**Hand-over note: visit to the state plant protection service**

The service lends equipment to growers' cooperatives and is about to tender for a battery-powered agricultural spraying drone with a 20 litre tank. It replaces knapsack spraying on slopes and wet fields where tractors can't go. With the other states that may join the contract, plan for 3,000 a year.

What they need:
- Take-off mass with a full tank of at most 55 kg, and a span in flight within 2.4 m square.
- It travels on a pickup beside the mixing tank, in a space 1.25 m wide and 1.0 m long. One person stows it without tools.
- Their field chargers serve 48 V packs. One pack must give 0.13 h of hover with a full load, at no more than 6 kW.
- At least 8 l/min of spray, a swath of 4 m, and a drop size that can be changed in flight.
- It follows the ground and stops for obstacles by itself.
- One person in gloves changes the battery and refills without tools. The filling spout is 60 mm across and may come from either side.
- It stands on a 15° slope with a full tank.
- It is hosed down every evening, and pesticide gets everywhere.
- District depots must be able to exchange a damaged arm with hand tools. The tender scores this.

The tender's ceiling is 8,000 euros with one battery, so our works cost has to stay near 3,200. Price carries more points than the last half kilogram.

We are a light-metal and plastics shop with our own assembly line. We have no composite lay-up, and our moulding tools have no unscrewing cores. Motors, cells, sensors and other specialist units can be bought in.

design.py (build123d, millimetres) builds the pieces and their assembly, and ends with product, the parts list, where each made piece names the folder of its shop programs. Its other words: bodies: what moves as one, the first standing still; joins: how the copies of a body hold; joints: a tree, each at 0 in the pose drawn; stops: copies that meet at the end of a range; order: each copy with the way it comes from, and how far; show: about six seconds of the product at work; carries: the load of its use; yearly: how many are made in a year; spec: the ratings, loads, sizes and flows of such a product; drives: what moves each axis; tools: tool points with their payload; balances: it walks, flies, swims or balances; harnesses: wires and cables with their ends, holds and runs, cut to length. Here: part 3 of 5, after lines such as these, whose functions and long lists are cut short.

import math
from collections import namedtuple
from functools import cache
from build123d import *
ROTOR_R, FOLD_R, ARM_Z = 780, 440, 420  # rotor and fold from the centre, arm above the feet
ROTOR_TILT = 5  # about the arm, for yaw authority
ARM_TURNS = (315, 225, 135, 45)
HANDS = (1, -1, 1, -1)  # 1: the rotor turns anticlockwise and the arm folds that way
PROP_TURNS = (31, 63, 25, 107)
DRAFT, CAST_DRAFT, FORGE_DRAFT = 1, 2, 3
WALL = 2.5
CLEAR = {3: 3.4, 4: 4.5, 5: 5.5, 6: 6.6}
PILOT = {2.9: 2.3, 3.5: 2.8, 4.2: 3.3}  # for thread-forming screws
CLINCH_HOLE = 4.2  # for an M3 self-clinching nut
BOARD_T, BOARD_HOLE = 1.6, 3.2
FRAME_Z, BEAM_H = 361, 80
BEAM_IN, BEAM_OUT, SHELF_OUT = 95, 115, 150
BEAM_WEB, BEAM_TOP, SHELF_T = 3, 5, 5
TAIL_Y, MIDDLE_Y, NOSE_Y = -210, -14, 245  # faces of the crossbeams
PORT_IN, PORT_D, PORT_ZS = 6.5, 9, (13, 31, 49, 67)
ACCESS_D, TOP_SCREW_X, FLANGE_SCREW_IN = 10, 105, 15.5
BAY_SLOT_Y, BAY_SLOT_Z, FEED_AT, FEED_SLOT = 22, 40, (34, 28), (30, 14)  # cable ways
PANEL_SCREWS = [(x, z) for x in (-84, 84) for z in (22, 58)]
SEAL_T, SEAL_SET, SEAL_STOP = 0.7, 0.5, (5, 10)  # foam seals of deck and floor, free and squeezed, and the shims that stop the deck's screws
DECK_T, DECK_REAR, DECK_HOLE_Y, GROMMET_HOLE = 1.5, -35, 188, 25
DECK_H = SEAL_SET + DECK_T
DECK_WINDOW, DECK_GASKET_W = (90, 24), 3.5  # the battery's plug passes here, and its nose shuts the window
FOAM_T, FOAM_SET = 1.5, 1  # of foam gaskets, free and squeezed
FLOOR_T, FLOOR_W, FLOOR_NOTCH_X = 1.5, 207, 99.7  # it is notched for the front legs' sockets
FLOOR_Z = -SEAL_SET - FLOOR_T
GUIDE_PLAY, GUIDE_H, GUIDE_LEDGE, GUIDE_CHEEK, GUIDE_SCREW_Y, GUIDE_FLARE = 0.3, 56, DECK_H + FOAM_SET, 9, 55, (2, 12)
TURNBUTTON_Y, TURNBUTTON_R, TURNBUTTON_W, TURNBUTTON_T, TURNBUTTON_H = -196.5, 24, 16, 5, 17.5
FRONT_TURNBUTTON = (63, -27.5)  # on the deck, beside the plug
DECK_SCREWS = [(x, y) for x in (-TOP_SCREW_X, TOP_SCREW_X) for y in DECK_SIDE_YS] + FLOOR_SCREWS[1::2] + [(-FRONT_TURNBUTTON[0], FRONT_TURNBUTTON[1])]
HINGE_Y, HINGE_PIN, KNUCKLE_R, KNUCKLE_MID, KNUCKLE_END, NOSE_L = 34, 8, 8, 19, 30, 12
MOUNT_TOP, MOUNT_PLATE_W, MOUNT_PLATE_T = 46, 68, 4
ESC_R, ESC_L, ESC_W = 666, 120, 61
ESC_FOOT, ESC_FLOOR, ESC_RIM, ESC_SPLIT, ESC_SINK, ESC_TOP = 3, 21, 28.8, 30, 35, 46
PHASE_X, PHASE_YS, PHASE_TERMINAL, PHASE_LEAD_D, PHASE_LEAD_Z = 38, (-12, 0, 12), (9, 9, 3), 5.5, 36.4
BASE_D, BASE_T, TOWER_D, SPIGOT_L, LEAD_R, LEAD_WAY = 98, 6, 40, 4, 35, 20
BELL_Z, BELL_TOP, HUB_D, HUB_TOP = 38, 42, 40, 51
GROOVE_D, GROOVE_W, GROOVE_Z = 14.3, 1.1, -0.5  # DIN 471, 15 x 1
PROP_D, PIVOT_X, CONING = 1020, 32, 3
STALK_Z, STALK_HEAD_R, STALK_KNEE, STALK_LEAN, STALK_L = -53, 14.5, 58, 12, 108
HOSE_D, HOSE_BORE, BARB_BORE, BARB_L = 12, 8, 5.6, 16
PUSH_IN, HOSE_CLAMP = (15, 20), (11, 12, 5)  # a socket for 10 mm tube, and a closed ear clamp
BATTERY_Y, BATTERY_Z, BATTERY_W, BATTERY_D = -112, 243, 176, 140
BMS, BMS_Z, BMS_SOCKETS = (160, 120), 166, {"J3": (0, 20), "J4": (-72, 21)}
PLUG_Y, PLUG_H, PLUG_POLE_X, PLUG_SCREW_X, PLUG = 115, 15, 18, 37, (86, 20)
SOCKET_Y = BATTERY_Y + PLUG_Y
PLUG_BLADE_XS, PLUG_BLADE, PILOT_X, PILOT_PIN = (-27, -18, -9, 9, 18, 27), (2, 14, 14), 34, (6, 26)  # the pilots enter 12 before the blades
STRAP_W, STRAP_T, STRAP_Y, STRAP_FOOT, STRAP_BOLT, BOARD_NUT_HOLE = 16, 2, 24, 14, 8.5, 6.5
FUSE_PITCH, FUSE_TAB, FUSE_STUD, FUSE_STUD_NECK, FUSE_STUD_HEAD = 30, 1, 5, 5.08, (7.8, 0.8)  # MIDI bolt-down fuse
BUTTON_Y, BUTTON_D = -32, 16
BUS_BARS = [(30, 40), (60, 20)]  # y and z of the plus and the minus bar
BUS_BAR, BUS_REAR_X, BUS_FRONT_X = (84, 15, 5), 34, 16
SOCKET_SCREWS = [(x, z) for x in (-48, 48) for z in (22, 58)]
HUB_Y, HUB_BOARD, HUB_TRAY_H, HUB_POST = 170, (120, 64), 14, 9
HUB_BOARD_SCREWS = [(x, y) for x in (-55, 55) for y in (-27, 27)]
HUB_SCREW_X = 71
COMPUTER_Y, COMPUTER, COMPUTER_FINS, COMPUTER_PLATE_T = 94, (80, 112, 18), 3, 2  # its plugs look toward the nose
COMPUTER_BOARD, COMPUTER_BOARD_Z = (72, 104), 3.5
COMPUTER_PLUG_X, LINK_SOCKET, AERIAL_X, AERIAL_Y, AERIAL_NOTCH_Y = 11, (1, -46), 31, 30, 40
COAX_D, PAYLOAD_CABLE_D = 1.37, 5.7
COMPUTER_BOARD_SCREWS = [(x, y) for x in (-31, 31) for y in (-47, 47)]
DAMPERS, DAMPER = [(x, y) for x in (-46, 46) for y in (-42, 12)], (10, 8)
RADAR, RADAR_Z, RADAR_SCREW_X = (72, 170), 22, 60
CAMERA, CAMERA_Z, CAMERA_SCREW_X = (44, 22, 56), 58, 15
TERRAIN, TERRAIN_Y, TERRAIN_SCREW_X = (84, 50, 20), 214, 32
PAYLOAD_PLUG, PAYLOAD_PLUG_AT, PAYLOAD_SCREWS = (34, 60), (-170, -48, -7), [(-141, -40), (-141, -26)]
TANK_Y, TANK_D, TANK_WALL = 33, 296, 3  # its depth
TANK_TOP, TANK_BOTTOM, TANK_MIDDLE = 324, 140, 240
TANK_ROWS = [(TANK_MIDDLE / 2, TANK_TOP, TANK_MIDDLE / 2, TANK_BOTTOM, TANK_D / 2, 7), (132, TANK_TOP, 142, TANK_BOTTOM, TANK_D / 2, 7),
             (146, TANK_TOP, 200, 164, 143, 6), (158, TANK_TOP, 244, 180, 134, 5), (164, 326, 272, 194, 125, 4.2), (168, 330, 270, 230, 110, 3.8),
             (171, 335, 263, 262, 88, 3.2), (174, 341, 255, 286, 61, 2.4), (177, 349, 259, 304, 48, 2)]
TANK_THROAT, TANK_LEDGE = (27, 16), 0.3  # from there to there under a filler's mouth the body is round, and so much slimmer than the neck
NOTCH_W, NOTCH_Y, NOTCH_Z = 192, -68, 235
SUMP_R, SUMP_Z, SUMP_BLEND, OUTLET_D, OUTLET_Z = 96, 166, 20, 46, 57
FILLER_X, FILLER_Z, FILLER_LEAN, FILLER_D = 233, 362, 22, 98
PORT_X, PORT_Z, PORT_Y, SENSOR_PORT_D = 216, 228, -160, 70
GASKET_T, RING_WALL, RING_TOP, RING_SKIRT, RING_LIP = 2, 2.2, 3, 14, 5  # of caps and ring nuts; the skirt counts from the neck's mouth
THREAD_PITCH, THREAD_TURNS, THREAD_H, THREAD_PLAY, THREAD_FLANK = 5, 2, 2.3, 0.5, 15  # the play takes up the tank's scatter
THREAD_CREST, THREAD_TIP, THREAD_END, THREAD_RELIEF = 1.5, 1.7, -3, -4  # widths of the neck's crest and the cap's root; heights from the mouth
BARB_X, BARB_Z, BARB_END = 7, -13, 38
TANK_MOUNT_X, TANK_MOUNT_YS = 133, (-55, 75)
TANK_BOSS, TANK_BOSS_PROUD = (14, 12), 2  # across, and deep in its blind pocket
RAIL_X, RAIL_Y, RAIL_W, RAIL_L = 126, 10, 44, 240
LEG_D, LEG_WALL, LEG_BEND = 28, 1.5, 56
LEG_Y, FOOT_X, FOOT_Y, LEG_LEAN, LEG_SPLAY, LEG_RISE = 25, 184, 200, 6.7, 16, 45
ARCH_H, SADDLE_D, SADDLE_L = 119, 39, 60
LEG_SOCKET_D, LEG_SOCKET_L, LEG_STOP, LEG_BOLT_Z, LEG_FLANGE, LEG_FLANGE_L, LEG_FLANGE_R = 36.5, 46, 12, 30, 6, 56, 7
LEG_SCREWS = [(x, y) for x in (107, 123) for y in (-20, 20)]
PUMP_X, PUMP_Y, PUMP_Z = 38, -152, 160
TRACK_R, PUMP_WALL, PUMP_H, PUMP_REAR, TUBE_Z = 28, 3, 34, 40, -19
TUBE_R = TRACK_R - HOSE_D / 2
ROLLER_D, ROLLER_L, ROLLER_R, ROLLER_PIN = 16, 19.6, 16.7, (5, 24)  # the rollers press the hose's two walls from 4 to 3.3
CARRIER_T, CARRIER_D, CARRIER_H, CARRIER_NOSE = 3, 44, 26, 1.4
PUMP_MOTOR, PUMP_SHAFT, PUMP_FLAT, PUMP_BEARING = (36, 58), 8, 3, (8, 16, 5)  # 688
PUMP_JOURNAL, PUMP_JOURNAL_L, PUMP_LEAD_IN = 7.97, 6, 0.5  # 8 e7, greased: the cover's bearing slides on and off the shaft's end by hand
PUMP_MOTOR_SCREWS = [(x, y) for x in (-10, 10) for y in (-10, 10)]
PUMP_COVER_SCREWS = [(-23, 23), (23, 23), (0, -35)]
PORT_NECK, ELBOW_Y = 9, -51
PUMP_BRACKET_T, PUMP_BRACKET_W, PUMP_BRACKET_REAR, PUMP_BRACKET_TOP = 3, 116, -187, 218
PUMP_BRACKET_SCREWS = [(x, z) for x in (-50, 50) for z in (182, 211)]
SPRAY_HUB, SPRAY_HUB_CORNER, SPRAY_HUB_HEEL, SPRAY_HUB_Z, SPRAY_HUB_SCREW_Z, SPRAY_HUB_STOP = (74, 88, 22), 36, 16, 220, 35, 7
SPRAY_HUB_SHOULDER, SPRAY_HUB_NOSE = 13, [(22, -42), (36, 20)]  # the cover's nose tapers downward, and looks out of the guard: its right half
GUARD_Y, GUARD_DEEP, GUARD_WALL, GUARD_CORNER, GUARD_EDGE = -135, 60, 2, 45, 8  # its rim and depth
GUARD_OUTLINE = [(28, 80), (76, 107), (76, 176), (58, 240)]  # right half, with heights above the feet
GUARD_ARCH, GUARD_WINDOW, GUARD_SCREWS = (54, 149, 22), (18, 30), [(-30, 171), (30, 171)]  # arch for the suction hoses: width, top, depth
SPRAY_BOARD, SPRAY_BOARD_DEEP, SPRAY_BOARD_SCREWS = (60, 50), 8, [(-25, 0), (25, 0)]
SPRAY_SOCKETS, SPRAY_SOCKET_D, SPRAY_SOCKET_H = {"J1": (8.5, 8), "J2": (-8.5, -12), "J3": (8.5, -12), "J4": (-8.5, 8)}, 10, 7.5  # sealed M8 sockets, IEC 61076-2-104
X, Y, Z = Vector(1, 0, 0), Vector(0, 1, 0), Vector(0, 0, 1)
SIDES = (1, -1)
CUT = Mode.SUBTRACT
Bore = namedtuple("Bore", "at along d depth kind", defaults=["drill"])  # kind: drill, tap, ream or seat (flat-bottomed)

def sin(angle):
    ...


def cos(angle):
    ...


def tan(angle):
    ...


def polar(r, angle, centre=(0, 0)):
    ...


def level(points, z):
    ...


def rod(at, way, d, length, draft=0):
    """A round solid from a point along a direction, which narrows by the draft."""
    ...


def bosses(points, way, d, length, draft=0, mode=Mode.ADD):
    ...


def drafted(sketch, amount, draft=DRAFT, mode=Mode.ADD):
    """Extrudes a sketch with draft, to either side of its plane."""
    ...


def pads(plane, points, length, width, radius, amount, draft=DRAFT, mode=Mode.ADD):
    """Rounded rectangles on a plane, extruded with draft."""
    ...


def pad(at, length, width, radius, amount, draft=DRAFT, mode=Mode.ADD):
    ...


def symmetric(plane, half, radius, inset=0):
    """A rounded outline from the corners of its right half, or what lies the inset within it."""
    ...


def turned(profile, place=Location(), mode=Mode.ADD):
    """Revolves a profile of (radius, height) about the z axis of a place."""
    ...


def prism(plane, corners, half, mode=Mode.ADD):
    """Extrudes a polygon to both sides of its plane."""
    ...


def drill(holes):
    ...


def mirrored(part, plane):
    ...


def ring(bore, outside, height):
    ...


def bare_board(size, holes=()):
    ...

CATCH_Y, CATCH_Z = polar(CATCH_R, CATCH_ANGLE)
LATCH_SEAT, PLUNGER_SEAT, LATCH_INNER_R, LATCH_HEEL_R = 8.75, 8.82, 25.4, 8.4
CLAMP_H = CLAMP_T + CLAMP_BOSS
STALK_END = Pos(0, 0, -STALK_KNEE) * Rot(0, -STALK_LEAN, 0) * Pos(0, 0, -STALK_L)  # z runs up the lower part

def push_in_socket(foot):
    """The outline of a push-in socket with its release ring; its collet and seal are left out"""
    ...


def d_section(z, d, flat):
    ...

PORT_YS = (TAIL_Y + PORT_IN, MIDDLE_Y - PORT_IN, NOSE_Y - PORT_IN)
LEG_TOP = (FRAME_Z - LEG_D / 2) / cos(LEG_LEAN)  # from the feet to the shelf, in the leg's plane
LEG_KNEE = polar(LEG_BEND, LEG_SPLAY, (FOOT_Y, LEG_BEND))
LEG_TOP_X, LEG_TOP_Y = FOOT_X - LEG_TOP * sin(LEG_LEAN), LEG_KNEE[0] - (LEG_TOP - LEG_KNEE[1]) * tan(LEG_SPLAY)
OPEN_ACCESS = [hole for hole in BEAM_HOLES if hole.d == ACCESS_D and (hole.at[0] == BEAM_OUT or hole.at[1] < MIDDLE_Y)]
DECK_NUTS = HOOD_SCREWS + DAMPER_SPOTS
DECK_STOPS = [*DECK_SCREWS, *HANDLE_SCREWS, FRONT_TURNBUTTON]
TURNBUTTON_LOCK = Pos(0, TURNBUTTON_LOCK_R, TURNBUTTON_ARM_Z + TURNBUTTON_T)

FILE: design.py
@cache
def make_battery_plug():
    """z counts from the collar's underside."""
    with BuildPart() as plug:
        pad((0, 0, 0), *PLUG, 3, -PLUG_H, 0)
        pads(Plane.XY.offset(-PLUG_H), [(x, 0) for x in PLUG_BLADE_XS], *PLUG_BLADE[:2], 0, -PLUG_BLADE[2], 0)
        chamfer(plug.edges().group_by(Axis.Z)[0], 0.7)
        d, length = PILOT_PIN
        for s in SIDES:
            turned([(0, 0), (d / 2, 0), (d / 2, 9 - length), (1, -length), (0, -length)], Pos(s * PILOT_X, 0, -PLUG_H))
        bosses([(s * PLUG_POLE_X, 0, 0) for s in SIDES], Z, 14, WALL + 3)
        bosses([(s * PLUG_POLE_X, 0, WALL + 3) for s in SIDES], -Z, 5, 11, mode=CUT)
        bosses([(s * PLUG_SCREW_X, 0, 0) for s in SIDES], -Z, 4, 10, mode=CUT)
    return plug.part


@cache
def make_power_button():
    r = BUTTON_D / 2
    with BuildPart() as button:
        turned([(0, -16), (r - 0.5, -16), (r - 0.1, -7), (r + 0.4, -WALL), (r - 0.1, -WALL), (r - 0.1, 0), (r + 1.5, 0), (r + 0.5, 1.5), (r - 2, 1.5), (r - 2, 1), (0, 1.2)])
    return button.part


# Electronics

SOCKET_TOP = BEAM_H + GUIDE_LEDGE - PLUG_H - 0.5


@cache
def make_battery_socket():  # its contact block floats 1.5 each way in its housing, and is one piece with it here
    with BuildPart() as socket:
        pad((0, MIDDLE_Y + 2, 12), 2 * SOCKET_SCREWS[-1][0] + 14, 4, 0, SOCKET_TOP - 12, 0)
        pad((0, SOCKET_Y, 12), 80, 2 * (SOCKET_Y - MIDDLE_Y), 3, SOCKET_TOP - 12, 0)
        pad((0, SOCKET_Y, BEAM_H), *[size + 2 * DECK_GASKET_W for size in DECK_WINDOW], 4, SOCKET_TOP - 3 - BEAM_H, 0)  # a cup under the deck keeps water out of the bay
        pad((0, SOCKET_Y, BEAM_H), *DECK_WINDOW, 4, SOCKET_TOP - BEAM_H, 6, CUT)
        slots, pilots = [(x, SOCKET_Y) for x in PLUG_BLADE_XS], [(s * PILOT_X, SOCKET_Y, SOCKET_TOP) for s in SIDES]
        thick, wide, deep = PLUG_BLADE
        pads(Plane.XY.offset(SOCKET_TOP), slots, thick + 0.1, wide + 1, 0, -deep - 1, 0, CUT)
        pads(Plane.XY.offset(SOCKET_TOP), slots, thick + 2, wide + 3, 0, -2, 30, CUT)
        bosses(pilots, -Z, PILOT_PIN[0] + 0.2, PILOT_PIN[1] + 1, mode=CUT)
        bosses(pilots, -Z, PILOT_PIN[0] + 3, 3, 30, CUT)
        for y, z in BUS_BARS:
            pad((0, (y + 8) / 2, 8), 20, y + 8, 2, z - 8, 0)
        bosses([(0, y, z) for y, z in BUS_BARS], -Z, 5, 11, mode=CUT)
        bosses([(x, MIDDLE_Y, z) for x, z in SOCKET_SCREWS], Y, CLEAR[4], 4, mode=CUT)
    return socket.part


BUS_HOLES = [Bore((s * x, 0, BUS_BAR[2]), -Z, 5, BUS_BAR[2] + 2, "tap") for s in SIDES for x in (BUS_REAR_X, BUS_FRONT_X)] + [Bore((0, 0, BUS_BAR[2]), -Z, CLEAR[5], BUS_BAR[2] + 1)]


@cache
def make_bus_bar():
    with BuildPart() as bar:
        pad((0, 0, 0), *BUS_BAR[:2], 0, BUS_BAR[2], 0)
        drill(BUS_HOLES)
    return bar.part


@cache
def make_hub_tray():
    length, width = HUB_BOARD[0] + 8, HUB_BOARD[1] + 8
    with BuildPart() as tray:
        pad((0, 0, 0), length, width, 5, HUB_TRAY_H)
        pad((0, 0, 0), 2 * HUB_SCREW_X + 12, 14, 5, 2)
        pad((0, 0, HUB_TRAY_H), length - 4, width - 4, 3, 2 - HUB_TRAY_H, mode=CUT)
        bosses(level(HUB_BOARD_SCREWS, 2), Z, 6.2, HUB_POST - 2, DRAFT)
        bosses(level(HUB_BOARD_SCREWS, HUB_POST), -Z, PILOT[2.9], HUB_POST - 2, mode=CUT)
        bosses([(s * HUB_SCREW_X, 0, 0) for s in SIDES], Z, CLEAR[3], 2, mode=CUT)
    return tray.part


@cache
def make_hub_board():  # its coating against spray is left out
    return bare_board(HUB_BOARD, HUB_BOARD_SCREWS)


@cache
def make_computer_plate():
    with BuildPart() as plate:
        pad((0, 0, 0), 2 * DAMPERS[-1][0] + 10, COMPUTER[1], 5, COMPUTER_PLATE_T, 0)
        bosses(level(DAMPERS, 0), Z, CLEAR[3], COMPUTER_PLATE_T, mode=CUT)
    return plate.part


COMPUTER_HOLES = [Bore((x, y, COMPUTER_BOARD_Z + BOARD_T), Z, 3, 6, "tap") for x, y in COMPUTER_BOARD_SCREWS]


def computer_openings():
    with BuildPart() as openings:
        pad((0, -COMPUTER[1] / 2, 0), 44, 12, 0, 13, 5)  # for the plugs
        pads(Plane.XY, [(s * COMPUTER[0] / 2, AERIAL_NOTCH_Y) for s in SIDES], 9, 12, 0, 14, 5)  # for the aerial leads
    return openings.part


@cache
def make_computer_case(raw=False):
    wide, long, high = COMPUTER
    with BuildPart() as case:
        pad((0, 0, 0), wide, long, 6, high, CAST_DRAFT)
        fillet(case.edges().group_by(Axis.Z)[-1], 2)
        pads(Plane.XY, [(0, y) for _, y in DAMPERS[:2]], 2 * DAMPERS[-1][0] + 10, 11, 4, 3, CAST_DRAFT)
        pads(Plane.XY.offset(high), [(6.5 * k, 0) for k in range(-5, 6)], 2.2, long - 10, 0.9, COMPUTER_FINS, 3)
        pad((0, 0, 0), wide - 4, long - 4, 4, high - 2, 3, CUT)
        bosses(level(COMPUTER_BOARD_SCREWS, high - 2), -Z, 7.4, high - 2 - COMPUTER_BOARD_Z - BOARD_T, CAST_DRAFT)
        add(computer_openings(), mode=CUT)
        bosses(level(DAMPERS, 3), -Z, 3.6, 3, CAST_DRAFT, CUT)
        if not raw:
            drill(COMPUTER_HOLES)
    return case.part


@cache
def make_computer_board():  # its coating against spray is left out
    return bare_board(COMPUTER_BOARD, COMPUTER_BOARD_SCREWS)


@cache
def make_damper():
    d, high = DAMPER
    with BuildPart() as damper:
        turned([(0, -5), (1.5, -5), (1.5, 0), (d / 2, 0), (d / 2, high), (1.5, high), (1.5, high - 4), (0, high - 4)])
    return damper.part


@cache
def make_beam_grommet():
    long, wide = FEED_SLOT
    with BuildPart() as grommet:
        for x, more, thick in ((-1.5, 5, 1.5), (0, 0, BEAM_WEB), (BEAM_WEB, 2.4, 1.5)):
            with BuildSketch(Plane.YZ.offset(x)):
                SlotOverall(long + more, wide + more)
                Circle(PAYLOAD_CABLE_D / 2 - 0.05, mode=CUT)
            extrude(amount=thick)
    return grommet.part


@cache
def make_deck_grommet():
    with BuildPart() as grommet:
        bosses([(0, 0, 0), (0, 0, -DECK_T - 2)], Z, GROMMET_HOLE + 6, 2)
        fillet(grommet.edges().filter_by(GeomType.CIRCLE), 0.8)
        bosses([(0, 0, 0)], -Z, GROMMET_HOLE, DECK_T)
        bosses([(0, 0, 2)], -Z, GROMMET_HOLE - 6, DECK_T + 4, mode=CUT)
    return grommet.part


@cache
def make_obstacle_radar():
    d, length = RADAR
    with BuildPart() as radar:
        bosses([(-length / 2, d / 2 + 14, -12)], X, d, length)
        fillet(radar.edges().filter_by(GeomType.CIRCLE), 8)
        pads(Plane.XZ, [(0, 0)], 2 * RADAR_SCREW_X + 20, 30, 5, -36, 0)
        bosses([(s * RADAR_SCREW_X, 0, 0) for s in SIDES], Y, 4, 10, mode=CUT)
    return radar.part


@cache
def make_camera():
    wide, high, deep = CAMERA
    with BuildPart() as camera:
        pads(Plane.XZ, [(0, 0)], wide, high, 5, -deep, DRAFT)
        bosses([(s * 9, deep, 0) for s in SIDES], Y, 13, 3, 15)  # lens and lamp
        bosses([(s * CAMERA_SCREW_X, 0, 0) for s in SIDES], Y, 4, 10, mode=CUT)
    return camera.part


@cache
def make_terrain_radar():
    with BuildPart() as radar:
        pad((0, 0, 0), *TERRAIN[:2], 8, -TERRAIN[2], 5)
        fillet(radar.edges().group_by(Axis.Z)[0], 4)
        bosses([(s * TERRAIN_SCREW_X, 0, 0) for s in SIDES], -Z, 4, 11, mode=CUT)
    return radar.part


@cache
def make_payload_connector():  # plug and socket are one piece here; they part when the tank comes off
    d, length = PAYLOAD_PLUG
    x, y, z = PAYLOAD_PLUG_AT
    with BuildPart() as plug:
        half = [(0, length / 2), (6, length / 2), (d / 2 - 4, length / 2 - 10), (d / 2 - 4, 12), (d / 2, 11)]
        turned(half + [(r, -h) for r, h in half[::-1]], Rot(90, 0, 0))
        spots = [(sx - x, sy - y) for sx, sy in PAYLOAD_SCREWS]
        pad((18, 15, SHELF_T - z), 36, 28, 4, 3, 0)
        bosses(level(spots, SHELF_T - z), Z, CLEAR[4], 3, mode=CUT)
    return plug.part


# Tank and legs

FILLERS = [Pos(s * FILLER_X, 0, FILLER_Z) * Rot(0, s * FILLER_LEAN, 0) for s in SIDES]  # z points out of each mouth
OUTLET = Pos(0, 0, OUTLET_Z) * Rot(0, 180, 0)
SENSOR_PORT = Pos(PORT_X, PORT_Y, PORT_Z) * Rot(90, 0, 0)
TANK_NECKS = [(at, FILLER_D, TANK_THROAT[1] + 1) for at in FILLERS] + [(SENSOR_PORT, SENSOR_PORT_D, 110), (OUTLET, OUTLET_D, 30)]  # mouth, thread, length
TANK_LIP = 9

TANK_POCKETS = [Bore((s * TANK_MOUNT_X, y - TANK_Y, TANK_TOP), -Z, *TANK_BOSS) for s in SIDES for y in TANK_MOUNT_YS]
TANK_POCKETS += [Bore((x, -TANK_D / 2, z), Y, *TANK_BOSS) for x, z in PUMP_BRACKET_SCREWS]


def thread_turns(outer, width, end, count):
    """Turns of a trapezoidal thread that is so wide at its outer radius, and ends at that height."""
    start, deep = end - THREAD_PITCH, THREAD_H + 0.4
    path = Wire([Edge.make_helix(THREAD_PITCH, THREAD_PITCH, outer, center=(0, 0, start))])
    foot = width / 2 + deep * tan(THREAD_FLANK)
    flanks = [(outer - deep, 0, start - foot), (outer, 0, start - width / 2), (outer, 0, start + width / 2), (outer - deep, 0, start + foot)]
    turn = Solid.sweep(Face(Wire.make_polygon(flanks)), path, is_frenet=True)
    return [Pos(0, 0, -k * THREAD_PITCH) * Rot(0, 0, 90) * turn for k in range(count)]


def neck_d(thread):
    return thread - 2 * (THREAD_PLAY + THREAD_H)


def tank_sections(count=48):
    """The points of each section, from the straight middle to the right neck."""
    r = neck_d(FILLER_D) / 2 - TANK_LEDGE
    throats = [[(FILLERS[0] * Pos(x, 0, -under)).position for x in (-r, r)] for under in TANK_THROAT]
    rows = TANK_ROWS + [(a.X, a.Z, b.X, b.Z, r, 2) for a, b in throats]
    eased = [[u + (v - u) * t for u, v in zip(a, b)] for a, b in zip(rows, rows[1:]) for t in (0.25, 0.75)]
    turns, sections = [90 + 360 * k / count for k in range(count)], []
    for x0, z0, x1, z1, half, full in [rows[0], *eased, rows[-1]]:
        middle, rise = Vector(x0 + x1, 0, z0 + z1) / 2, Vector(x0 - x1, 0, z0 - z1) / 2
        sections.append([middle + (Y * half * cos(t) + rise * sin(t)) / (abs(cos(t)) ** full + abs(sin(t)) ** full) ** (1 / full) for t in turns])
    return sections


def tank_bow(inset):
    """The straight middle and the two lofted wings, or what lies the inset under their skin."""
    sections, wires = tank_sections(), []
    for i, points in enumerate(sections):
        before, after, under = sections[max(i - 1, 0)], sections[min(i + 1, len(sections) - 1)], []
        for k, at in enumerate(points):
            around = points[(k + 1) % len(points)] - points[k - 1]
            under.append(at + (after[k] - before[k]).cross(around).normalized() * inset)
        wires.append(Wire([Edge.make_spline(under, periodic=True, parameters=list(range(len(under) + 1)))]))
    wing = Solid.make_loft(wires)
    return [Solid.extrude(Face(wires[0]), -TANK_MIDDLE * X), wing, wing.mirror(Plane.YZ)]


@cache
def tank_body(inset):
    d = TANK_D / 2
    with BuildPart() as body:
        add(tank_bow(inset))
        with BuildPart(mode=CUT) as notch:  # room for the battery
            pads(Plane.XZ.offset(d + 5), [(0, NOTCH_Z + 70)], NOTCH_W + 2 * inset, 140 + 2 * inset, 12 + inset, -(d + 5 + NOTCH_Y + inset), DRAFT)
            fillet(notch.edges().group_by(Axis.Y)[-1], 6 + inset)
        fillet(body.edges(Select.NEW), 6 - inset)
        with Locations((0, 0, SUMP_Z)):  # the sump is a round bowl
            Sphere(SUMP_R - inset, arc_size2=0, align=None)
        fillet(body.edges(Select.NEW), SUMP_BLEND + inset)
        for at, thread, length in TANK_NECKS:
            neck = rod((0, 0, -inset), -Z, neck_d(thread) - 2 * inset, length - inset)
            add(at * (neck.fillet(2.4, neck.edges().group_by(Axis.Z)[-1]) if inset else neck))
            if thread == FILLER_D:
                add(at * rod((0, 0, -length), -Z, neck_d(thread) - 2 * inset, 4, 15))
            else:
                fillet(body.edges(Select.NEW), (4 if thread == SENSOR_PORT_D else 1) + inset)
        pins = [rod(Vector(pocket.at) - pocket.along, pocket.along, pocket.d + 2 * inset, pocket.depth + inset + 1) for pocket in TANK_POCKETS]
        add([pin.fillet(inset + 0.5, pin.edges().group_by(Axis(pocket.at, pocket.along))[-1]) for pin, pocket in zip(pins, TANK_POCKETS)], mode=CUT)
        if inset:
            fillet(body.edges(Select.NEW), 2.4)
        else:
            for turns in zip(*[[at * turn for turn in thread_turns(thread / 2 - THREAD_PLAY, THREAD_CREST, THREAD_END, THREAD_TURNS)] for at, thread, _ in TANK_NECKS]):
                add(turns)
    return body.part


@cache
def make_tank():
    with BuildPart() as tank:
        add(tank_body(0))
        with BuildPart(mode=CUT):
            add(tank_body(TANK_WALL))
            add([at * rod((0, 0, 0), -Z, thread - 2 * TANK_LIP, 2 * TANK_WALL) for at, thread, _ in TANK_NECKS])
    return tank.part


# The cap's groove lies so that its loaded flank bears on the neck's.
GROOVE_END = THREAD_END + (THREAD_TIP - THREAD_CREST) / 2 + THREAD_PLAY * tan(THREAD_FLANK) - 0.03
RING_CEILING, CAP_LINER = GASKET_T + WALL, (FILLER_D - 2 * TANK_LIP, 93.3, 6)


def screw_ring(thread, opening, grips, raw):
    """A cap with a thick liner, or a ring nut that holds a flange on its gasket. z counts from the neck's mouth."""
    r, ceiling = thread / 2, RING_CEILING
    bosses([(0, 0, -RING_SKIRT)], Z, thread + 2 * RING_WALL, RING_SKIRT + ceiling + RING_TOP, 0.6)
    with BuildSketch(Plane.XY.offset(-RING_SKIRT)) as ribs:
        with PolarLocations(r + 1.5, grips):
            Circle(2)
    drafted(ribs, RING_SKIRT + ceiling + 1.5)
    bosses([(0, 0, -RING_SKIRT)], Z, thread - 2 * THREAD_H, RING_SKIRT + ceiling, 0.6, CUT)
    bosses([(0, 0, ceiling)], Z, opening, RING_TOP, mode=CUT)
    if not raw:
        bosses([(0, 0, THREAD_RELIEF)], Z, thread + 0.1, GASKET_T - THREAD_RELIEF, mode=CUT)
        for turn in thread_turns(r, THREAD_TIP, GROOVE_END, THREAD_TURNS + 1):
            add(turn, mode=CUT)


VENT_PLUG_D, SENSOR_L, SENSOR_H = 12, 22, 6


@cache
def make_filler_cap(raw=False):
    with BuildPart() as cap:
        screw_ring(FILLER_D, VENT_PLUG_D, 18, raw)
    return cap.part


@cache
def make_sensor_ring(raw=False):
    with BuildPart() as nut:
        screw_ring(SENSOR_PORT_D, SENSOR_PORT_D - 2 * RING_LIP, 12, raw)
    return nut.part


@cache
def make_outlet_nut(raw=False):  # a union nut: the bowl points at the pumps however far it is tightened
    with BuildPart() as nut:
        screw_ring(OUTLET_D, OUTLET_D - 2 * RING_LIP, 8, raw)
    return nut.part


@cache
def make_vent_plug():
    r = VENT_PLUG_D / 2
    with BuildPart() as vent:
        turned([(0, -6), (r - 0.6, -6), (r + 1, -3), (r + 0.2, -3), (r + 0.2, 0), (r + 3, 0), (r + 2, 2.5), (0, 3)])
    return vent.part


@cache
def make_level_sensor():
    r, flange = SENSOR_PORT_D / 2, neck_d(SENSOR_PORT_D) / 2
    with BuildPart() as sensor:
        turned([(0, -SENSOR_L), (r - 15, -SENSOR_L), (r - 10, 0), (flange, 0), (flange, WALL), (r - 5.5, WALL), (r - 6.5, SENSOR_H), (0, SENSOR_H)])
    return sensor.part


@cache
def make_strainer():  # the mesh in its windows is left out
    r, flange = OUTLET_D / 2, neck_d(OUTLET_D) / 2
    with BuildPart() as strainer:
        turned([(r - 10, 0), (flange, 0), (flange, -GASKET_T - 0.5), (r - 11, -GASKET_T - 0.5), (r - 12, 24), (0, 24), (0, 25), (r - 11, 25)])
        for turn in (0, 60, 120):
            add(Rot(0, 0, turn) * Solid.make_box(2 * r, 5, 18, Plane((-r, -2.5, 3))), mode=CUT)
    return strainer.part


BOWL_R = OUTLET_D / 2 - RING_LIP - 0.3
OUTLET_ROOM = [(0, BARB_Z - 6), (BOWL_R - WALL - 0.3, BARB_Z - 6), (BOWL_R - WALL, -GASKET_T), (0, -GASKET_T)]
NIPPLE_D, NIPPLE_L = HOSE_BORE + 1, 31
SPIGOT_HOLES = [Bore((s * BARB_X, -OUTLET_D / 2, BARB_Z), Y, NIPPLE_D, OUTLET_D / 2 - BARB_END + NIPPLE_L) for s in SIDES]


@cache
def make_hose_spigot():
    with BuildPart() as spigot:
        r = NIPPLE_D / 2
        turned([(BARB_BORE / 2, 0), (r, 0), (r, NIPPLE_L - 6), (r + 0.5, NIPPLE_L - 6), (r - 0.6, NIPPLE_L), (BARB_BORE / 2, NIPPLE_L)])
    return spigot.part


@cache
def make_outlet_bowl(raw=False):
    flange, seat = neck_d(OUTLET_D) / 2, -GASKET_T - WALL
    with BuildPart() as bowl:
        turned([(0, BARB_Z - 9), (BOWL_R - 2.5, BARB_Z - 8.5), (BOWL_R - 0.3, BARB_Z - 6), (BOWL_R, seat), (flange, seat), (flange, -GASKET_T), (0, -GASKET_T)])
        turned(OUTLET_ROOM, mode=CUT)
        if not raw:
            drill(SPIGOT_HOLES)
    return bowl.part


RAIL_H = FRAME_Z - TANK_TOP - TANK_BOSS_PROUD
RAIL_COLUMNS = [(TANK_MOUNT_X - RAIL_X, y - RAIL_Y) for y in TANK_MOUNT_YS]


@cache
def make_tank_rail():
    with BuildPart() as rail:
        pad((0, 0, RAIL_H), RAIL_W, RAIL_L, 8, -RAIL_H, 2)
        pad((0, 0, RAIL_H), RAIL_W - 4, RAIL_L - 4, 6, 2 - RAIL_H, 2, CUT)
        bosses(level(RAIL_COLUMNS, 2), Z, 12, RAIL_H - 2, 0.6)
        pads(Plane.XY.offset(2), [(0, y) for _, y in RAIL_COLUMNS], RAIL_W - 4, 1.8, 0, RAIL_H - 12, 0.6)
        bosses(level(RAIL_COLUMNS, 0), Z, CLEAR[5] + 0.7, RAIL_H, 0.6, CUT)
    return rail.part


LEG_FOOT_END = polar(LEG_BEND, -90 - LEG_RISE, (FOOT_Y, LEG_BEND))
LEG_RISER = (ARCH_H - LEG_BEND * (1 - cos(LEG_RISE)) - LEG_FOOT_END[1]) / sin(LEG_RISE)
LEG_ARCH = LEG_FOOT_END[0] - LEG_RISER * cos(LEG_RISE) - LEG_BEND * sin(LEG_RISE)  # half of the level stretch
LEG_END = polar(LEG_STOP, LEG_SPLAY - 90, (LEG_TOP_Y, LEG_TOP))
LEG_BOLT = polar(LEG_BOLT_Z, LEG_SPLAY - 90, (LEG_TOP_Y, LEG_TOP))
LEG_HOLES = [Bore((s * LEG_D / 2, end * LEG_BOLT[0], LEG_BOLT[1]), -s * X, 5.2, 4) for end in SIDES for s in SIDES]


@cache
def make_leg():
    with BuildPart() as leg:
        with BuildLine(Plane.YZ) as path:
            shoulder = polar(LEG_RISER, 180 - LEG_RISE, LEG_FOOT_END)
            Line(LEG_END, LEG_KNEE)
            ThreePointArc(LEG_KNEE, (FOOT_Y, 0), LEG_FOOT_END)
            Line(LEG_FOOT_END, shoulder)
            RadiusArc(shoulder, (LEG_ARCH, ARCH_H), -LEG_BEND)
            mirror(about=Plane.XZ)
            Line((LEG_ARCH, ARCH_H), (-LEG_ARCH, ARCH_H))
        with BuildSketch(Plane((0, *LEG_END), x_dir=X, z_dir=(0, *polar(1, LEG_SPLAY - 90)))):
            Circle(LEG_D / 2)
            Circle(LEG_D / 2 - LEG_WALL, mode=CUT)
        sweep(path=Wire(path.line.edges()))
        drill(LEG_HOLES)
    return leg.part


@cache
def make_tank_saddle():
    with BuildPart() as saddle:
        with BuildSketch(Plane.XZ):
            Circle(SADDLE_D / 2)
            Circle(LEG_D / 2, mode=CUT)
            Rectangle(SADDLE_D, SADDLE_D, align=(Align.CENTER, Align.MAX), mode=CUT)
        extrude(amount=SADDLE_L / 2, both=True)
    return saddle.part


LEG_TURN = Rot(0, -LEG_LEAN, 0) * Rot(LEG_SPLAY, 0, 0)  # of the front right socket, whose z runs up the tube
SHELF_FACE = Plane(LEG_TURN.inverse())
LEG_SOCKET_HOLES = [Bore(SHELF_FACE.from_local_coords((x - LEG_TOP_X, y)), -SHELF_FACE.z_dir, CLEAR[5], LEG_FLANGE + 1) for x, y in LEG_SCREWS]
LEG_BOLT_SEAT, LEG_SEAT = 16.4, LEG_D + 0.3
LEG_SOCKET_HOLES += [hole for s in SIDES for hole in (Bore((s * (LEG_BOLT_SEAT + 2), 0, -LEG_BOLT_Z), -s * X, 12, 2, "seat"), Bore((s * LEG_BOLT_SEAT, 0, -LEG_BOLT_Z), -s * X, 5.2, 5))]


@cache
def make_leg_socket(raw=False):
    inner, outer = FLOOR_NOTCH_X + 0.3 - LEG_TOP_X, 22
    with BuildPart() as socket:
        bosses([(0, 0, 10)], -Z, LEG_SOCKET_D, LEG_SOCKET_L + 10, 0.8)
        with BuildSketch(Plane.XY.offset(10)) as broad:
            with Locations((-29, 0)):
                RectangleRounded(32, 5, 1.5)
        with BuildSketch(Plane.XY.offset(-22)) as narrow:
            with Locations((-16, 0)):
                RectangleRounded(5, 3.4, 1)
        loft([broad.sketch, narrow.sketch])  # gusset
        split(bisect_by=SHELF_FACE.offset(-LEG_FLANGE + 1), keep=Keep.BOTTOM)
        with BuildSketch(SHELF_FACE) as sole:
            with Locations(((inner + outer) / 2, 0)):
                RectangleRounded(outer - inner, LEG_FLANGE_L, LEG_FLANGE_R)
        with BuildSketch(Plane(Pos(0, 0, -LEG_FLANGE / SHELF_FACE.z_dir.Z) * SHELF_FACE.location)) as face:
            with Locations(((inner + outer) / 2, 0)):
                RectangleRounded(outer - inner - 0.6, LEG_FLANGE_L - 0.6, LEG_FLANGE_R - 0.3)
        loft([sole.sketch, face.sketch])
        r = LEG_D / 2
        turned([(0, 10), (r - 0.8, 10), (r - 1.5, -LEG_STOP), (r - 0.4, -LEG_SOCKET_L), (0, -LEG_SOCKET_L)], mode=CUT)
        if not raw:
            turned([(0, -LEG_STOP), (LEG_SEAT / 2, -LEG_STOP), (LEG_SEAT / 2, 0.5 - LEG_SOCKET_L), (LEG_SEAT / 2 + 0.5, -LEG_SOCKET_L), (0, -LEG_SOCKET_L)], mode=CUT)
            drill(LEG_SOCKET_HOLES)
    return socket.part


@cache
def make_leg_socket_mirrored(raw=False):
    return mirrored(make_leg_socket(raw), Plane.XZ)


# Pumps

BRACKET_FRONT = TANK_Y - TANK_D / 2 - TANK_BOSS_PROUD
SPRAY_PORTS, SPRAY_PORT_D = [(x, SPRAY_HUB_Z + y) for x, y in SPRAY_SOCKETS.values()], 12
PUMP_BRACKET_HOLES = [Bore((x, PUMP_BRACKET_REAR - PUMP_Y, z - PUMP_Z), Y, 3, PUMP_BRACKET_T + 1, "tap") for x, z in [*[(0, SPRAY_HUB_Z + s * SPRAY_HUB_SCREW_Z) for s in SIDES], *GUARD_SCREWS]]


@cache
def make_pump_bracket():
    t, top = PUMP_BRACKET_T, SPRAY_HUB_Z + SPRAY_HUB[1] / 2 - PUMP_Z
    middle, span = (BRACKET_FRONT + PUMP_BRACKET_REAR) / 2 - PUMP_Y, BRACKET_FRONT - PUMP_BRACKET_REAR
    with BuildPart() as bracket:
        with BuildSketch(Plane.YZ):
            with Locations((middle, top)):
                RectangleRounded(span, 2 * top, 2 * t)
                RectangleRounded(span - 2 * t, 2 * (top - t), t, mode=CUT)
                Rectangle(span, top, align=(Align.CENTER, Align.MIN), mode=CUT)
            with Locations((middle, PUMP_BRACKET_TOP - PUMP_Z)):
                Rectangle(span, top, align=Align.MIN, mode=CUT)
        extrude(amount=PUMP_BRACKET_W / 2, both=True)
        rear = PUMP_BRACKET_REAR - PUMP_Y
        pads(Plane.XY, [(s * (SPRAY_HUB[0] / 2 + 20), rear) for s in SIDES], 40, 6 * t, 0, top, 0, CUT)
        fillet(bracket.edges().filter_by(Axis.Y).group_by(Axis.Z)[-1], SPRAY_HUB_CORNER)
        for s in SIDES:
            bosses([(s * PUMP_X, 0, 0)], Z, 20.2, t, mode=CUT)
            bosses([(s * PUMP_X + x, y, 0) for x, y in PUMP_MOTOR_SCREWS], Z, CLEAR[3], t, mode=CUT)
        bosses([(x, BRACKET_FRONT - PUMP_Y, z - PUMP_Z) for x, z in PUMP_BRACKET_SCREWS], -Y, CLEAR[5], t, mode=CUT)
        bosses([(x, rear, z - PUMP_Z) for x, z in SPRAY_PORTS], Y, SPRAY_PORT_D, t, mode=CUT)
        drill(PUMP_BRACKET_HOLES)
    return bracket.part


def pump_outline(z, inset=0, lugs=False):
    r = TRACK_R + PUMP_WALL - inset
    with BuildSketch(Plane.XY.offset(z)) as outline:
        with BuildLine():
            Polyline((-r, 0), (-r, inset - PUMP_REAR), (r, inset - PUMP_REAR), (r, 0))
            ThreePointArc((r, 0), (0, r), (-r, 0))
        make_face()
        if not inset:
            fillet(outline.vertices().group_by(Axis.Y)[0], PUMP_WALL)
        if lugs:
            with Locations(*PUMP_COVER_SCREWS[:2]):
                Circle(4.2)
    return outline


def fitting_guides():
    """The slots in which the tube's fittings sit."""
    with BuildPart() as guides:
        for s in SIDES:
            x, r = s * TUBE_R, PORT_NECK / 2 + 0.1
            bosses([(x, -PUMP_REAR - 1, TUBE_Z)], Y, 2 * r, PUMP_WALL + 2)
            prism(Plane.XZ.offset(PUMP_REAR - 1.5), [(x - r, TUBE_Z), (x - r - 0.3, -PUMP_H), (x + r + 0.3, -PUMP_H), (x + r, TUBE_Z)], 2.5)
    return guides.part


@cache
def make_pump_case():
    with BuildPart() as case:
        drafted(pump_outline(-PUMP_H), PUMP_H, 0.6)
        drafted(pump_outline(-PUMP_H, PUMP_WALL - 0.15), PUMP_H - PUMP_WALL, 0.6, CUT)
        bosses(level(PUMP_COVER_SCREWS, -PUMP_H)[:2], Z, 8, PUMP_H, 0.6)
        bosses(level(PUMP_COVER_SCREWS, -PUMP_WALL)[2:], -Z, 8, PUMP_H - PUMP_WALL, 0.6)
        bosses(level(PUMP_COVER_SCREWS, -PUMP_H), Z, PILOT[3.5] + 0.1, 12, 0.6, CUT)
        bosses(level(PUMP_COVER_SCREWS, 0), -Z, 4, PUMP_H - 14, 0.6, CUT)
        bosses([(0, 0, 0)], -Z, PUMP_SHAFT + 2, PUMP_WALL, mode=CUT)
        bosses(level(PUMP_MOTOR_SCREWS, 0), -Z, CLEAR[3], PUMP_WALL, mode=CUT)
        add(fitting_guides(), mode=CUT)
    return case.part


PUMP_BEARING_Z = 0.5 - PUMP_BEARING[2]  # from the cover's face
PUMP_BEARING_SEAT = PUMP_BEARING[1] - 0.06


@cache
def make_pump_cover(raw=False):
    with BuildPart() as cover:
        drafted(pump_outline(0, lugs=True), -WALL, 0)
        bosses([(0, 0, -WALL)], -Z, PUMP_BEARING[1] + 5.4, -PUMP_BEARING_Z + 0.5, 2)
        bosses([(0, 0, 0)], -Z, PUMP_BEARING_SEAT - (0.6 if raw else 0), -PUMP_BEARING_Z, mode=CUT)
        bosses([(0, 0, 0)], -Z, PUMP_BEARING[1] - 2.5, 1 - PUMP_BEARING_Z, mode=CUT)
        pads(Plane.XY, [(s * TUBE_R, 1.5 - PUMP_REAR) for s in SIDES], PORT_NECK + 0.4, 2.4, 0, PUMP_H + TUBE_Z - PORT_NECK / 2)  # close the guides
        bosses(level(PUMP_COVER_SCREWS, 0), -Z, 3.8, WALL, mode=CUT)
    return cover.part


ROLLER_SPOTS = [polar(ROLLER_R, 90 + 120 * k) for k in range(3)]
CARRIER_Z = TUBE_Z + CARRIER_H / 2


@cache
def make_roller_carrier():
    """One of two like halves. They shut the pins in, and lie between the shaft's shoulder and the bearing."""
    half = CARRIER_H / 2
    with BuildPart() as carrier:
        bosses([(0, 0, 0)], Z, CARRIER_D, CARRIER_T, DRAFT)
        bosses([(0, 0, CARRIER_T)], Z, 14, half - CARRIER_T, DRAFT)
        bosses([(0, 0, 0)], -Z, 10.6, CARRIER_NOSE, DRAFT)
        bosses(level(ROLLER_SPOTS, half), -Z, ROLLER_PIN[0], ROLLER_PIN[1] / 2, mode=CUT)
        loft([Rot(0, 0, 90) * d_section(z, PUMP_SHAFT + 2 * play, PUMP_FLAT + play) for z, play in ((-CARRIER_NOSE, 0.15), (half, 0.01))], mode=CUT)
    return carrier.part


@cache
def make_pump_roller():  # it runs greased on its pin
    r, bore = ROLLER_D / 2, ROLLER_PIN[0] / 2 + 0.05
    with BuildPart() as roller:
        turned([(bore, 0), (r, 0), (r, ROLLER_L - 0.5), (r - 0.5, ROLLER_L), (bore, ROLLER_L)])
    return roller.part


TUBE_LEG = PUMP_REAR - PUMP_WALL - 1.8


@cache
def make_pump_tube():  # round all along; under each roller it is pinched shut
    with BuildPart() as tube:
        with BuildLine() as path:
            Line((TUBE_R, -TUBE_LEG), (TUBE_R, 0))
            ThreePointArc((TUBE_R, 0), (0, TUBE_R), (-TUBE_R, 0))
            Line((-TUBE_R, 0), (-TUBE_R, -TUBE_LEG))
        with BuildSketch(Plane((TUBE_R, -TUBE_LEG, 0), z_dir=Y)):
            Circle(HOSE_D / 2)
            Circle(HOSE_BORE / 2, mode=CUT)
        sweep(path=path.line)
    return tube.part


@cache
def make_pump_elbow():
    """From the corner, a barb runs along +y into the pump's tube, and a push-in socket along +z."""
    wall = -PUMP_REAR - ELBOW_Y
    with BuildPart() as elbow:
        collar, neck, barb, tip = HOSE_D / 2 - 0.2, PORT_NECK / 2, HOSE_BORE / 2 + 0.2, wall + BARB_L
        turned([(0, -6), (collar, -6), (collar, wall), (neck, wall), (neck, wall + PUMP_WALL + 0.2), (collar, wall + PUMP_WALL + 0.2), (collar, -TUBE_LEG - ELBOW_Y),
                (barb, -TUBE_LEG - ELBOW_Y), (barb, tip - 4), (barb + 0.6, tip - 4), (barb - 0.3, tip), (0, tip)], Rot(-90, 0, 0))
        turned([(0, 0), (5, 0), *push_in_socket(7)])
        bosses([(0, -3, 0)], Y, BARB_BORE + 0.2, tip + 3, mode=CUT)
        bosses([(0, 0, 0)], Z, BARB_BORE, PUSH_IN[1], mode=CUT)
    return elbow.part


@cache
def make_hose_clamp():
    bore, outside, wide = HOSE_CLAMP
    with BuildPart() as clamp:
        with BuildSketch(Plane.XZ):
            Circle(outside / 2)
            with Locations((0, outside / 2 + 0.8)):
                RectangleRounded(5, 2.6, 1)
                RectangleRounded(4, 1.5, 0.5, mode=CUT)
            Circle(bore / 2, mode=CUT)
        extrude(amount=-wide)
    return clamp.part


@cache
def make_pump_motor():
    d, length = PUMP_MOTOR
    with BuildPart() as motor:
        turned([(0, -2), (10, -2), (10, 0), (d / 2, 0), (d / 2, 24), (d / 2 - 0.5, 24.5), (d / 2, 25), (d / 2, length - 2), (d / 2 - 2, length), (0, length)])
        bosses([(0, 0, -2)], Z, PUMP_SHAFT + 0.06, 22, mode=CUT)
        bosses(level(PUMP_MOTOR_SCREWS, 0), Z, 3, 7, mode=CUT)
    return motor.part


@cache
def make_pump_shaft():
    """z counts from the top of the pump's case."""
    shoulder, end, r = CARRIER_Z + CARRIER_NOSE + 0.2, PUMP_BEARING_Z - PUMP_H, PUMP_JOURNAL / 2
    with BuildPart() as shaft:
        bosses([(0, 0, shoulder)], Z, PUMP_SHAFT, PUMP_BRACKET_T + 19.9 - shoulder)
        extrude(Rot(0, 0, 90) * d_section(shoulder, PUMP_SHAFT, PUMP_FLAT), amount=end - shoulder)
        turned([(r - PUMP_LEAD_IN, 0), (PUMP_SHAFT, 0), (PUMP_SHAFT, PUMP_JOURNAL_L), (r, PUMP_JOURNAL_L), (r, PUMP_LEAD_IN)], Pos(0, 0, end), CUT)
    return shaft.part


def spray_hub_outline(plane, inset=0):
    """Round at the top, with smaller corners below."""
    with BuildSketch(plane) as outline:
        Rectangle(SPRAY_HUB[0] - 2 * inset, SPRAY_HUB[1] - 2 * inset)
        fillet(outline.vertices().group_by(Axis.Y)[-1], SPRAY_HUB_CORNER - inset)
        fillet(outline.vertices().group_by(Axis.Y)[0], SPRAY_HUB_HEEL - inset)
    return outline


def spray_hub_nose(plane, inset):
    return symmetric(plane, SPRAY_HUB_NOSE, 8, inset)


def spray_hub_body(inset):
    with BuildPart() as body:
        drafted(spray_hub_outline(Plane.XY, inset), SPRAY_HUB_SHOULDER - inset, 2)
        drafted(spray_hub_nose(Plane.XY.offset(SPRAY_HUB_SHOULDER - inset), inset), SPRAY_HUB[2] - SPRAY_HUB_SHOULDER, 6)
        fillet(body.edges().group_by(Axis.Z)[-1], 3 - inset)
    return body.part


@cache
def make_spray_hub_cover():
    """z points to the tail, y up."""
    deep = SPRAY_HUB[2]
    wells = [(0, s * SPRAY_HUB_SCREW_Z) for s in SIDES]
    with BuildPart() as cover:
        add(spray_hub_body(0))
        with BuildPart(mode=CUT):
            add(spray_hub_body(2))
            bosses(level(wells, 0), Z, 11.6, deep, -DRAFT, CUT)
        bosses(level(wells, 2), Z, 7.6, deep, -DRAFT, CUT)
        bosses(level(wells, 0), -Z, SPRAY_HUB_STOP, FOAM_SET, DRAFT)
        bosses(level(wells, -FOAM_SET), Z, CLEAR[3], FOAM_SET + 2, mode=CUT)
        bosses(level(SPRAY_BOARD_SCREWS, deep - 2), -Z, 6.4, deep - 2 - SPRAY_BOARD_DEEP, DRAFT)
        bosses(level(SPRAY_BOARD_SCREWS, SPRAY_BOARD_DEEP), Z, PILOT[2.9], 9, mode=CUT)
    return cover.part


@cache
def make_spray_hub_gasket():  # it seals the cover's rim and grips the sockets
    with BuildPart() as gasket:
        drafted(spray_hub_outline(Plane.XY), FOAM_T, 0)
        bosses([(0, s * SPRAY_HUB_SCREW_Z, 0) for s in SIDES], Z, SPRAY_HUB_STOP, FOAM_T, mode=CUT)
        bosses(level(SPRAY_SOCKETS.values(), 0), Z, SPRAY_SOCKET_D - 0.6, FOAM_T, mode=CUT)
    return gasket.part


@cache
def make_spray_board():  # its coating against spray is left out
    return bare_board(SPRAY_BOARD, SPRAY_BOARD_SCREWS)


GUARD_SEAT = GUARD_Y - PUMP_BRACKET_REAR  # from the guard's rim to the bracket
GUARD_DOME = GUARD_SEAT + FOAM_SET + SPRAY_HUB_SHOULDER + GUARD_WALL


def guard_body(inset):
    """A round shell over both pumps, and a dome over the spray hub."""
    with BuildPart() as body:
        drafted(symmetric(Plane.XY, GUARD_OUTLINE, GUARD_CORNER, inset), GUARD_DEEP - inset, 2)
        fillet(body.edges().group_by(Axis.Z)[-1], GUARD_EDGE - inset)
        with BuildPart() as dome:
            drafted(spray_hub_outline(Plane((0, SPRAY_HUB_Z, 0)), inset - GUARD_WALL - 1.6), GUARD_DOME - inset)
            fillet(dome.edges().group_by(Axis.Z)[-1], 3 - inset)
    return body.part


def guard_relief():
    """The room for the battery, in front of the dome."""
    with BuildPart() as relief:
        pad((0, GUARD_OUTLINE[-1][1] + 20.5, 0), BATTERY_W, 40, 0, GUARD_SEAT - PUMP_BRACKET_T)
    return relief.part


def guard_openings():
    wide, top, deep = GUARD_ARCH
    face = Plane.XY.offset(GUARD_DEEP)
    with BuildPart() as openings:
        pads(face, [(0, top - 50)], wide, 100, 10, -deep, 2)
        pads(face, [(s * (PUMP_X + TUBE_R), PUMP_Z + TUBE_Z + 7) for s in SIDES], *GUARD_WINDOW, 3, -2 * GUARD_WALL, 2)  # for the delivery elbows
        drafted(spray_hub_nose(Plane((0, SPRAY_HUB_Z, GUARD_DOME)), -0.4), -GUARD_WALL - 0.5, 2)
    return openings.part


@cache
def make_pump_guard():
    """It keeps the crop off pumps and leads. z points to the tail, y up from the feet."""
    with BuildPart() as guard:
        add(guard_body(0))
        add(guard_body(GUARD_WALL), mode=CUT)
        add([guard_relief(), guard_openings()], mode=CUT)
        bosses(level(GUARD_SCREWS, GUARD_DEEP - GUARD_WALL), -Z, 7.6, GUARD_DEEP - GUARD_WALL - GUARD_SEAT, DRAFT)
        bosses(level(GUARD_SCREWS, GUARD_SEAT), Z, CLEAR[3] + 0.3, GUARD_DEEP - GUARD_SEAT, DRAFT, CUT)
    return guard.part


# Standard parts

@cache
def make_screw(name):
    """A screw by its catalogue name, such as ISO4762 M4x12 or TAPPING 2.9x9.5."""
    kind, size = name.split()
    d, length = map(float, size.lstrip("M").split("x"))
    r = d / 2
    if kind == "ISO4762":
        head, high, key = {3: 2.75, 4: 3.5, 5: 4.25}[d], d, {3: 2.5, 4: 3, 5: 4}[d]
        top, tip = [(head, 0.9 * d), (0.9 * head, high)], [(0.77 * r, -length), (r, 0.12 * d - length)]
    elif kind == "ISO7380":
        head, high, key = {3: 2.85, 4: 3.8, 5: 4.75, 6: 5.25}[d], 0.55 * d, {3: 2, 4: 2.5, 5: 3, 6: 4}[d]
        top, tip = [(head, 0.15 * high), (0.85 * head, 0.55 * high), (0.5 * head, high)], [(0.77 * r, -length), (r, 0.12 * d - length)]
    else:
        head, high, key = 0.95 * d, 0.83 * d, 0.6 * d
        top, tip = [(head, 0.58 * high), (0.65 * head, high)], [(0.2 * r, -length), (r, 0.8 * d - length)]
    with BuildPart() as screw:
        turned([(0, -length), *tip, (r, 0), (head, 0), *top, (0, high)])
        with BuildSketch(Plane.XY.offset(high)):
            RegularPolygon(key / 2, 6, major_radius=False)
        extrude(amount=-0.55 * high, mode=CUT)
    return screw.part


@cache
def make_lock_nut(d):
    flats, hexagon, high = {4: (7, 3.2, 5), 5: (8, 4.7, 6.2), 6: (10, 5.2, 7)}[d]
    with BuildPart() as nut:
        with BuildSketch():
            RegularPolygon(flats / 2, 6, major_radius=False)
        extrude(amount=hexagon)
        bosses([(0, 0, hexagon)], Z, 0.94 * flats, high - hexagon, 20)
        bosses([(0, 0, 0)], Z, d, high, mode=CUT)
    return nut.part


@cache
def make_hand_screw():
    with BuildPart() as screw:
        turned([(0, -25), (3, -25), (3, 0), (7, 0), (7, 14), (13, 16), (13, 24), (10, 26), (0, 26)])
        bosses(level([polar(14.5, 60 * k) for k in range(6)], 14), Z, 8, 12, mode=CUT)
    return screw.part


@cache
def make_dowel(d, length):
    with BuildPart() as dowel:
        Cylinder(d / 2, length, align=(Align.CENTER, Align.CENTER, Align.MIN))
        chamfer(dowel.edges().filter_by(GeomType.CIRCLE), d / 10)
    return dowel.part


@cache
def make_ring(bore, outside, height):
    return ring(bore, outside, height)


def make_bearing(size, outer):
    bore, outside, width = size
    land = round(bore + 0.32 * (outside - bore), 1)
    return make_ring(land + 0.1, outside, width) if outer else make_ring(bore, land, width)


@cache
def make_circlip():
    with BuildPart() as clip:
        with BuildSketch():
            with Locations((0, 0.4)):
                Circle(GROOVE_D / 2 + 1.8)
            with Locations((-3.3, -8.2), (3.3, -8.2)):
                Circle(1.8)
                Circle(0.85, mode=CUT)
            Circle(GROOVE_D / 2, mode=CUT)
            Rectangle(3.3, GROOVE_D, align=(Align.CENTER, Align.MAX), mode=CUT)
        extrude(amount=1)
    return clip.part


@cache
def make_end_cover(r, deep):
    with BuildPart() as cover:
        turned([(0, 0), (r, 0), (r, deep - 0.5), (r - 0.5, deep), (r - 1.5, deep), (r - 1.5, 1.2), (0, 1.2)])
    return cover.part


@cache
def make_tank_boss():  # its moulded-in nut is one piece with it here
    r, length = TANK_BOSS[0] / 2, TANK_BOSS[1]
    top, bottom = TANK_BOSS_PROUD, TANK_BOSS_PROUD - length
    with BuildPart() as boss:
        turned([(0, -length), (r - 0.5, -length), (r, 0.5 - length), (r, top), (2.5, top), (2.5, bottom), (0, bottom)])
    return boss.part


@cache
def make_clinch_nut():
    with BuildPart() as nut:
        turned([(1.5, -0.9), (CLINCH_HOLE / 2, -0.9), (CLINCH_HOLE / 2, 0), (3.15, 0), (3.15, 1.5), (1.5, 1.5)])
    return nut.part


@cache
def make_board_nut():
    r = BOARD_NUT_HOLE / 2 - 0.05
    with BuildPart() as nut:
        turned([(2.5, -1.4), (r, -1.4), (r, 0), (4.75, 0), (4.75, 3), (2.5, 3)])
    return nut.part


@cache
def make_fuse_stud():  # the ribs of its neck are left out
    r, neck, (head, high) = FUSE_STUD / 2, FUSE_STUD_NECK / 2, FUSE_STUD_HEAD
    with BuildPart() as stud:
        turned([(0, -high), (head / 2, -high), (head / 2, 0), (neck, 0), (neck, STRAP_T - 0.2), (r, STRAP_T), (r, 11.4), (r - 0.6, 12), (0, 12)])
    return stud.part


@cache
def make_hinge_pin():
    r, end = HINGE_PIN / 2, -2 * KNUCKLE_END
    with BuildPart() as pin:
        turned([(0, end - 11), (2.4, end - 11), (3, end - 10.4), (3, end - 2.6), (2.3, end - 2.6), (2.3, end), (r - 0.25, end), (r, end + 0.25), (r, 0), (6.5, 0), (6.5, 5), (6, 5.5), (0, 5.5)])
        with BuildSketch(Plane.XY.offset(5.5)):
            RegularPolygon(2, 6, major_radius=False)
        extrude(amount=-3.3, mode=CUT)
    return pin.part


@cache
def make_lead_bush():
    r, deep = LEAD_WAY / 2, BASE_T + MOUNT_PLATE_T + 0.5
    with BuildPart() as bush:
        turned([(r - 1, -deep), (r - 0.2, -deep), (r, -BASE_T), (r + 0.2, 0), (r + 2, 0), (r + 2, 1), (r - 1, 1)])
    return bush.part


# Where the copies stand

def facing(at, way):
    """The place of a screw whose head looks that way."""
    return Plane(Vector(at), z_dir=way).location


def each(frames, *places):
    return [frame * place for frame in frames for place in places or [Location()]]


def heads(frames, points, way):
    return each(frames, *[facing(at, way) for at in points])


def up(z):
    return Pos(0, 0, z)


OVER, ABOUT = Rot(180, 0, 0), Rot(0, 0, 180)
FRAME, TOP, DECK = [up(FRAME_Z)], [up(FRAME_Z + BEAM_H)], [up(FRAME_Z + BEAM_H + DECK_H)]
FLOOR = each(FRAME, up(-SEAL_SET))
ARMS = [up(ARM_Z) * Rot(0, 0, turn) for turn in ARM_TURNS]
FOLDS = [arm * Pos(FOLD_R, 0) * Rot(90 - 90 * hand, 0, 0) for arm, hand in zip(ARMS, HANDS)]
HINGES = [arm * Pos(FOLD_R, hand * HINGE_Y) for arm, hand in zip(ARMS, HANDS)]
LATCHES = [arm * Pos(FOLD_R, 0) * Rot(0, 0, 90 - 90 * hand) for arm, hand in zip(ARMS, HANDS)]
PLUNGERS = [latch * facing((hand * PLUNGER_SEAT, CATCH_Y, CATCH_Z), hand * X) for latch, hand in zip(LATCHES, HANDS)]
TILTS = [arm * Rot(hand * ROTOR_TILT, 0, 0) for arm, hand in zip(ARMS, HANDS)]

MOUNTS = [tilt * Pos(ROTOR_R, 0) * Rot(0, 0, 90 - 90 * hand) for tilt, hand in zip(TILTS, HANDS)]
ESCS, MOTORS = each(TILTS, Pos(ESC_R, 0)), each(TILTS, Pos(ROTOR_R, 0, MOUNT_TOP))
TERMINALS = each(ESCS, *[Pos(PHASE_X, y, ESC_RIM + BOARD_T) for y in PHASE_YS])
ROTORS = [motor * Rot(0, 0, prop - turn) for motor, prop, turn in zip(MOTORS, PROP_TURNS, ARM_TURNS)]
BLADES = each(ROTORS, *[Rot(0, 0, turn) * Pos(PIVOT_X, 0, HUB_TOP + CLAMP_H) for turn in (0, 180)])
STALKS = each(TILTS[:2], Pos(ROTOR_R, 0, STALK_Z))
SPRAYS = each(STALKS, STALK_END)
BATTERY, TANK = [Pos(0, BATTERY_Y, BATTERY_Z)], [Pos(0, TANK_Y)]
PUMPS = [Pos(s * PUMP_X, PUMP_Y, PUMP_Z) for s in SIDES]
LEGS = [Pos(0, LEG_Y) * Rot(0, 0, turn) * Pos(FOOT_X, 0, LEG_D / 2) * Rot(0, -LEG_LEAN, 0) for turn in (0, 180)]
LEG_SOCKETS = each(LEGS, *[Pos(0, end * LEG_TOP_Y, LEG_TOP) * Rot(end * LEG_SPLAY, 0, 0) for end in SIDES])
COMPUTER_AT = each(DECK, Pos(0, COMPUTER_Y, DAMPER[1] + COMPUTER_PLATE_T) * ABOUT)
SPRAY_HUB_AT = [Pos(0, PUMP_BRACKET_REAR - FOAM_SET, SPRAY_HUB_Z) * Rot(90, 0, 0)]
GUARD_AT = [Pos(0, GUARD_Y) * Rot(90, 0, 0)]
TURNBUTTON_AT = each(TOP, Pos(0, TURNBUTTON_Y)) + each(DECK, Pos(*FRONT_TURNBUTTON) * ABOUT)
BATTERY_LOCKS = each(TURNBUTTON_AT, TURNBUTTON_LOCK)
BMS_TOP = each(BATTERY, up(BMS_Z + BOARD_T))
TANK_MOUNTS = [(s * TANK_MOUNT_X, y) for s in SIDES for y in TANK_MOUNT_YS]
LUG_T = 1  # of a ring terminal

PLACES = {
    "Side beam right": FRAME,
    "Side beam left": FRAME,
    "Tail crossbeam": each(FRAME, Pos(0, TAIL_Y)),
    "Middle crossbeam": each(FRAME, Pos(0, MIDDLE_Y) * ABOUT),
    "Nose crossbeam": each(FRAME, Pos(0, NOSE_Y) * ABOUT),
    "Beam screw": [at for s in SIDES for at in heads(FRAME, [(s * (BEAM_IN + BEAM_WEB), y, z) for y in PORT_YS for z in PORT_ZS], s * X)],
    "Beam plug": each(FRAME, *[Pos(s * TOP_SCREW_X, y, BEAM_H / 2) * Rot(turn, 0, 0) for s in SIDES for y, turn in ((NOSE_Y, -90), (TAIL_Y, 90))]),
    "Access plug": each(FRAME, *[facing((s * hole.at[0], *hole.at[1:]), s * hole.along) for s in SIDES for hole in OPEN_ACCESS]),
    "Beam grommet": each(FRAME, Pos(-BEAM_OUT, *FEED_AT)),
    "Tail panel": each(FRAME, Pos(0, TAIL_Y, BEAM_H / 2) * Rot(90, 0, 0)),
    "Panel screw": heads(FRAME, [(x, TAIL_Y - WALL, z) for x, z in PANEL_SCREWS], -Y),
    "Deck seal": TOP,
    "Deck stop": heads(TOP, DECK_STOPS, Z),
    "Deck": each(TOP, up(SEAL_SET)),
    "Deck nut": heads(TOP, level(DECK_NUTS, SEAL_SET), -Z),
    "Deck screw": heads(DECK, DECK_SCREWS, Z),
    "Deck grommet": each(DECK, Pos(0, DECK_HOLE_Y)),
    "Deck gasket": each(DECK, Pos(0, SOCKET_Y)),
    "Floor seal": FLOOR,
    "Floor": each(FRAME, up(FLOOR_Z)),
    "Floor nut": heads(FRAME, [(s * HUB_SCREW_X, HUB_Y, FLOOR_Z) for s in SIDES], -Z),
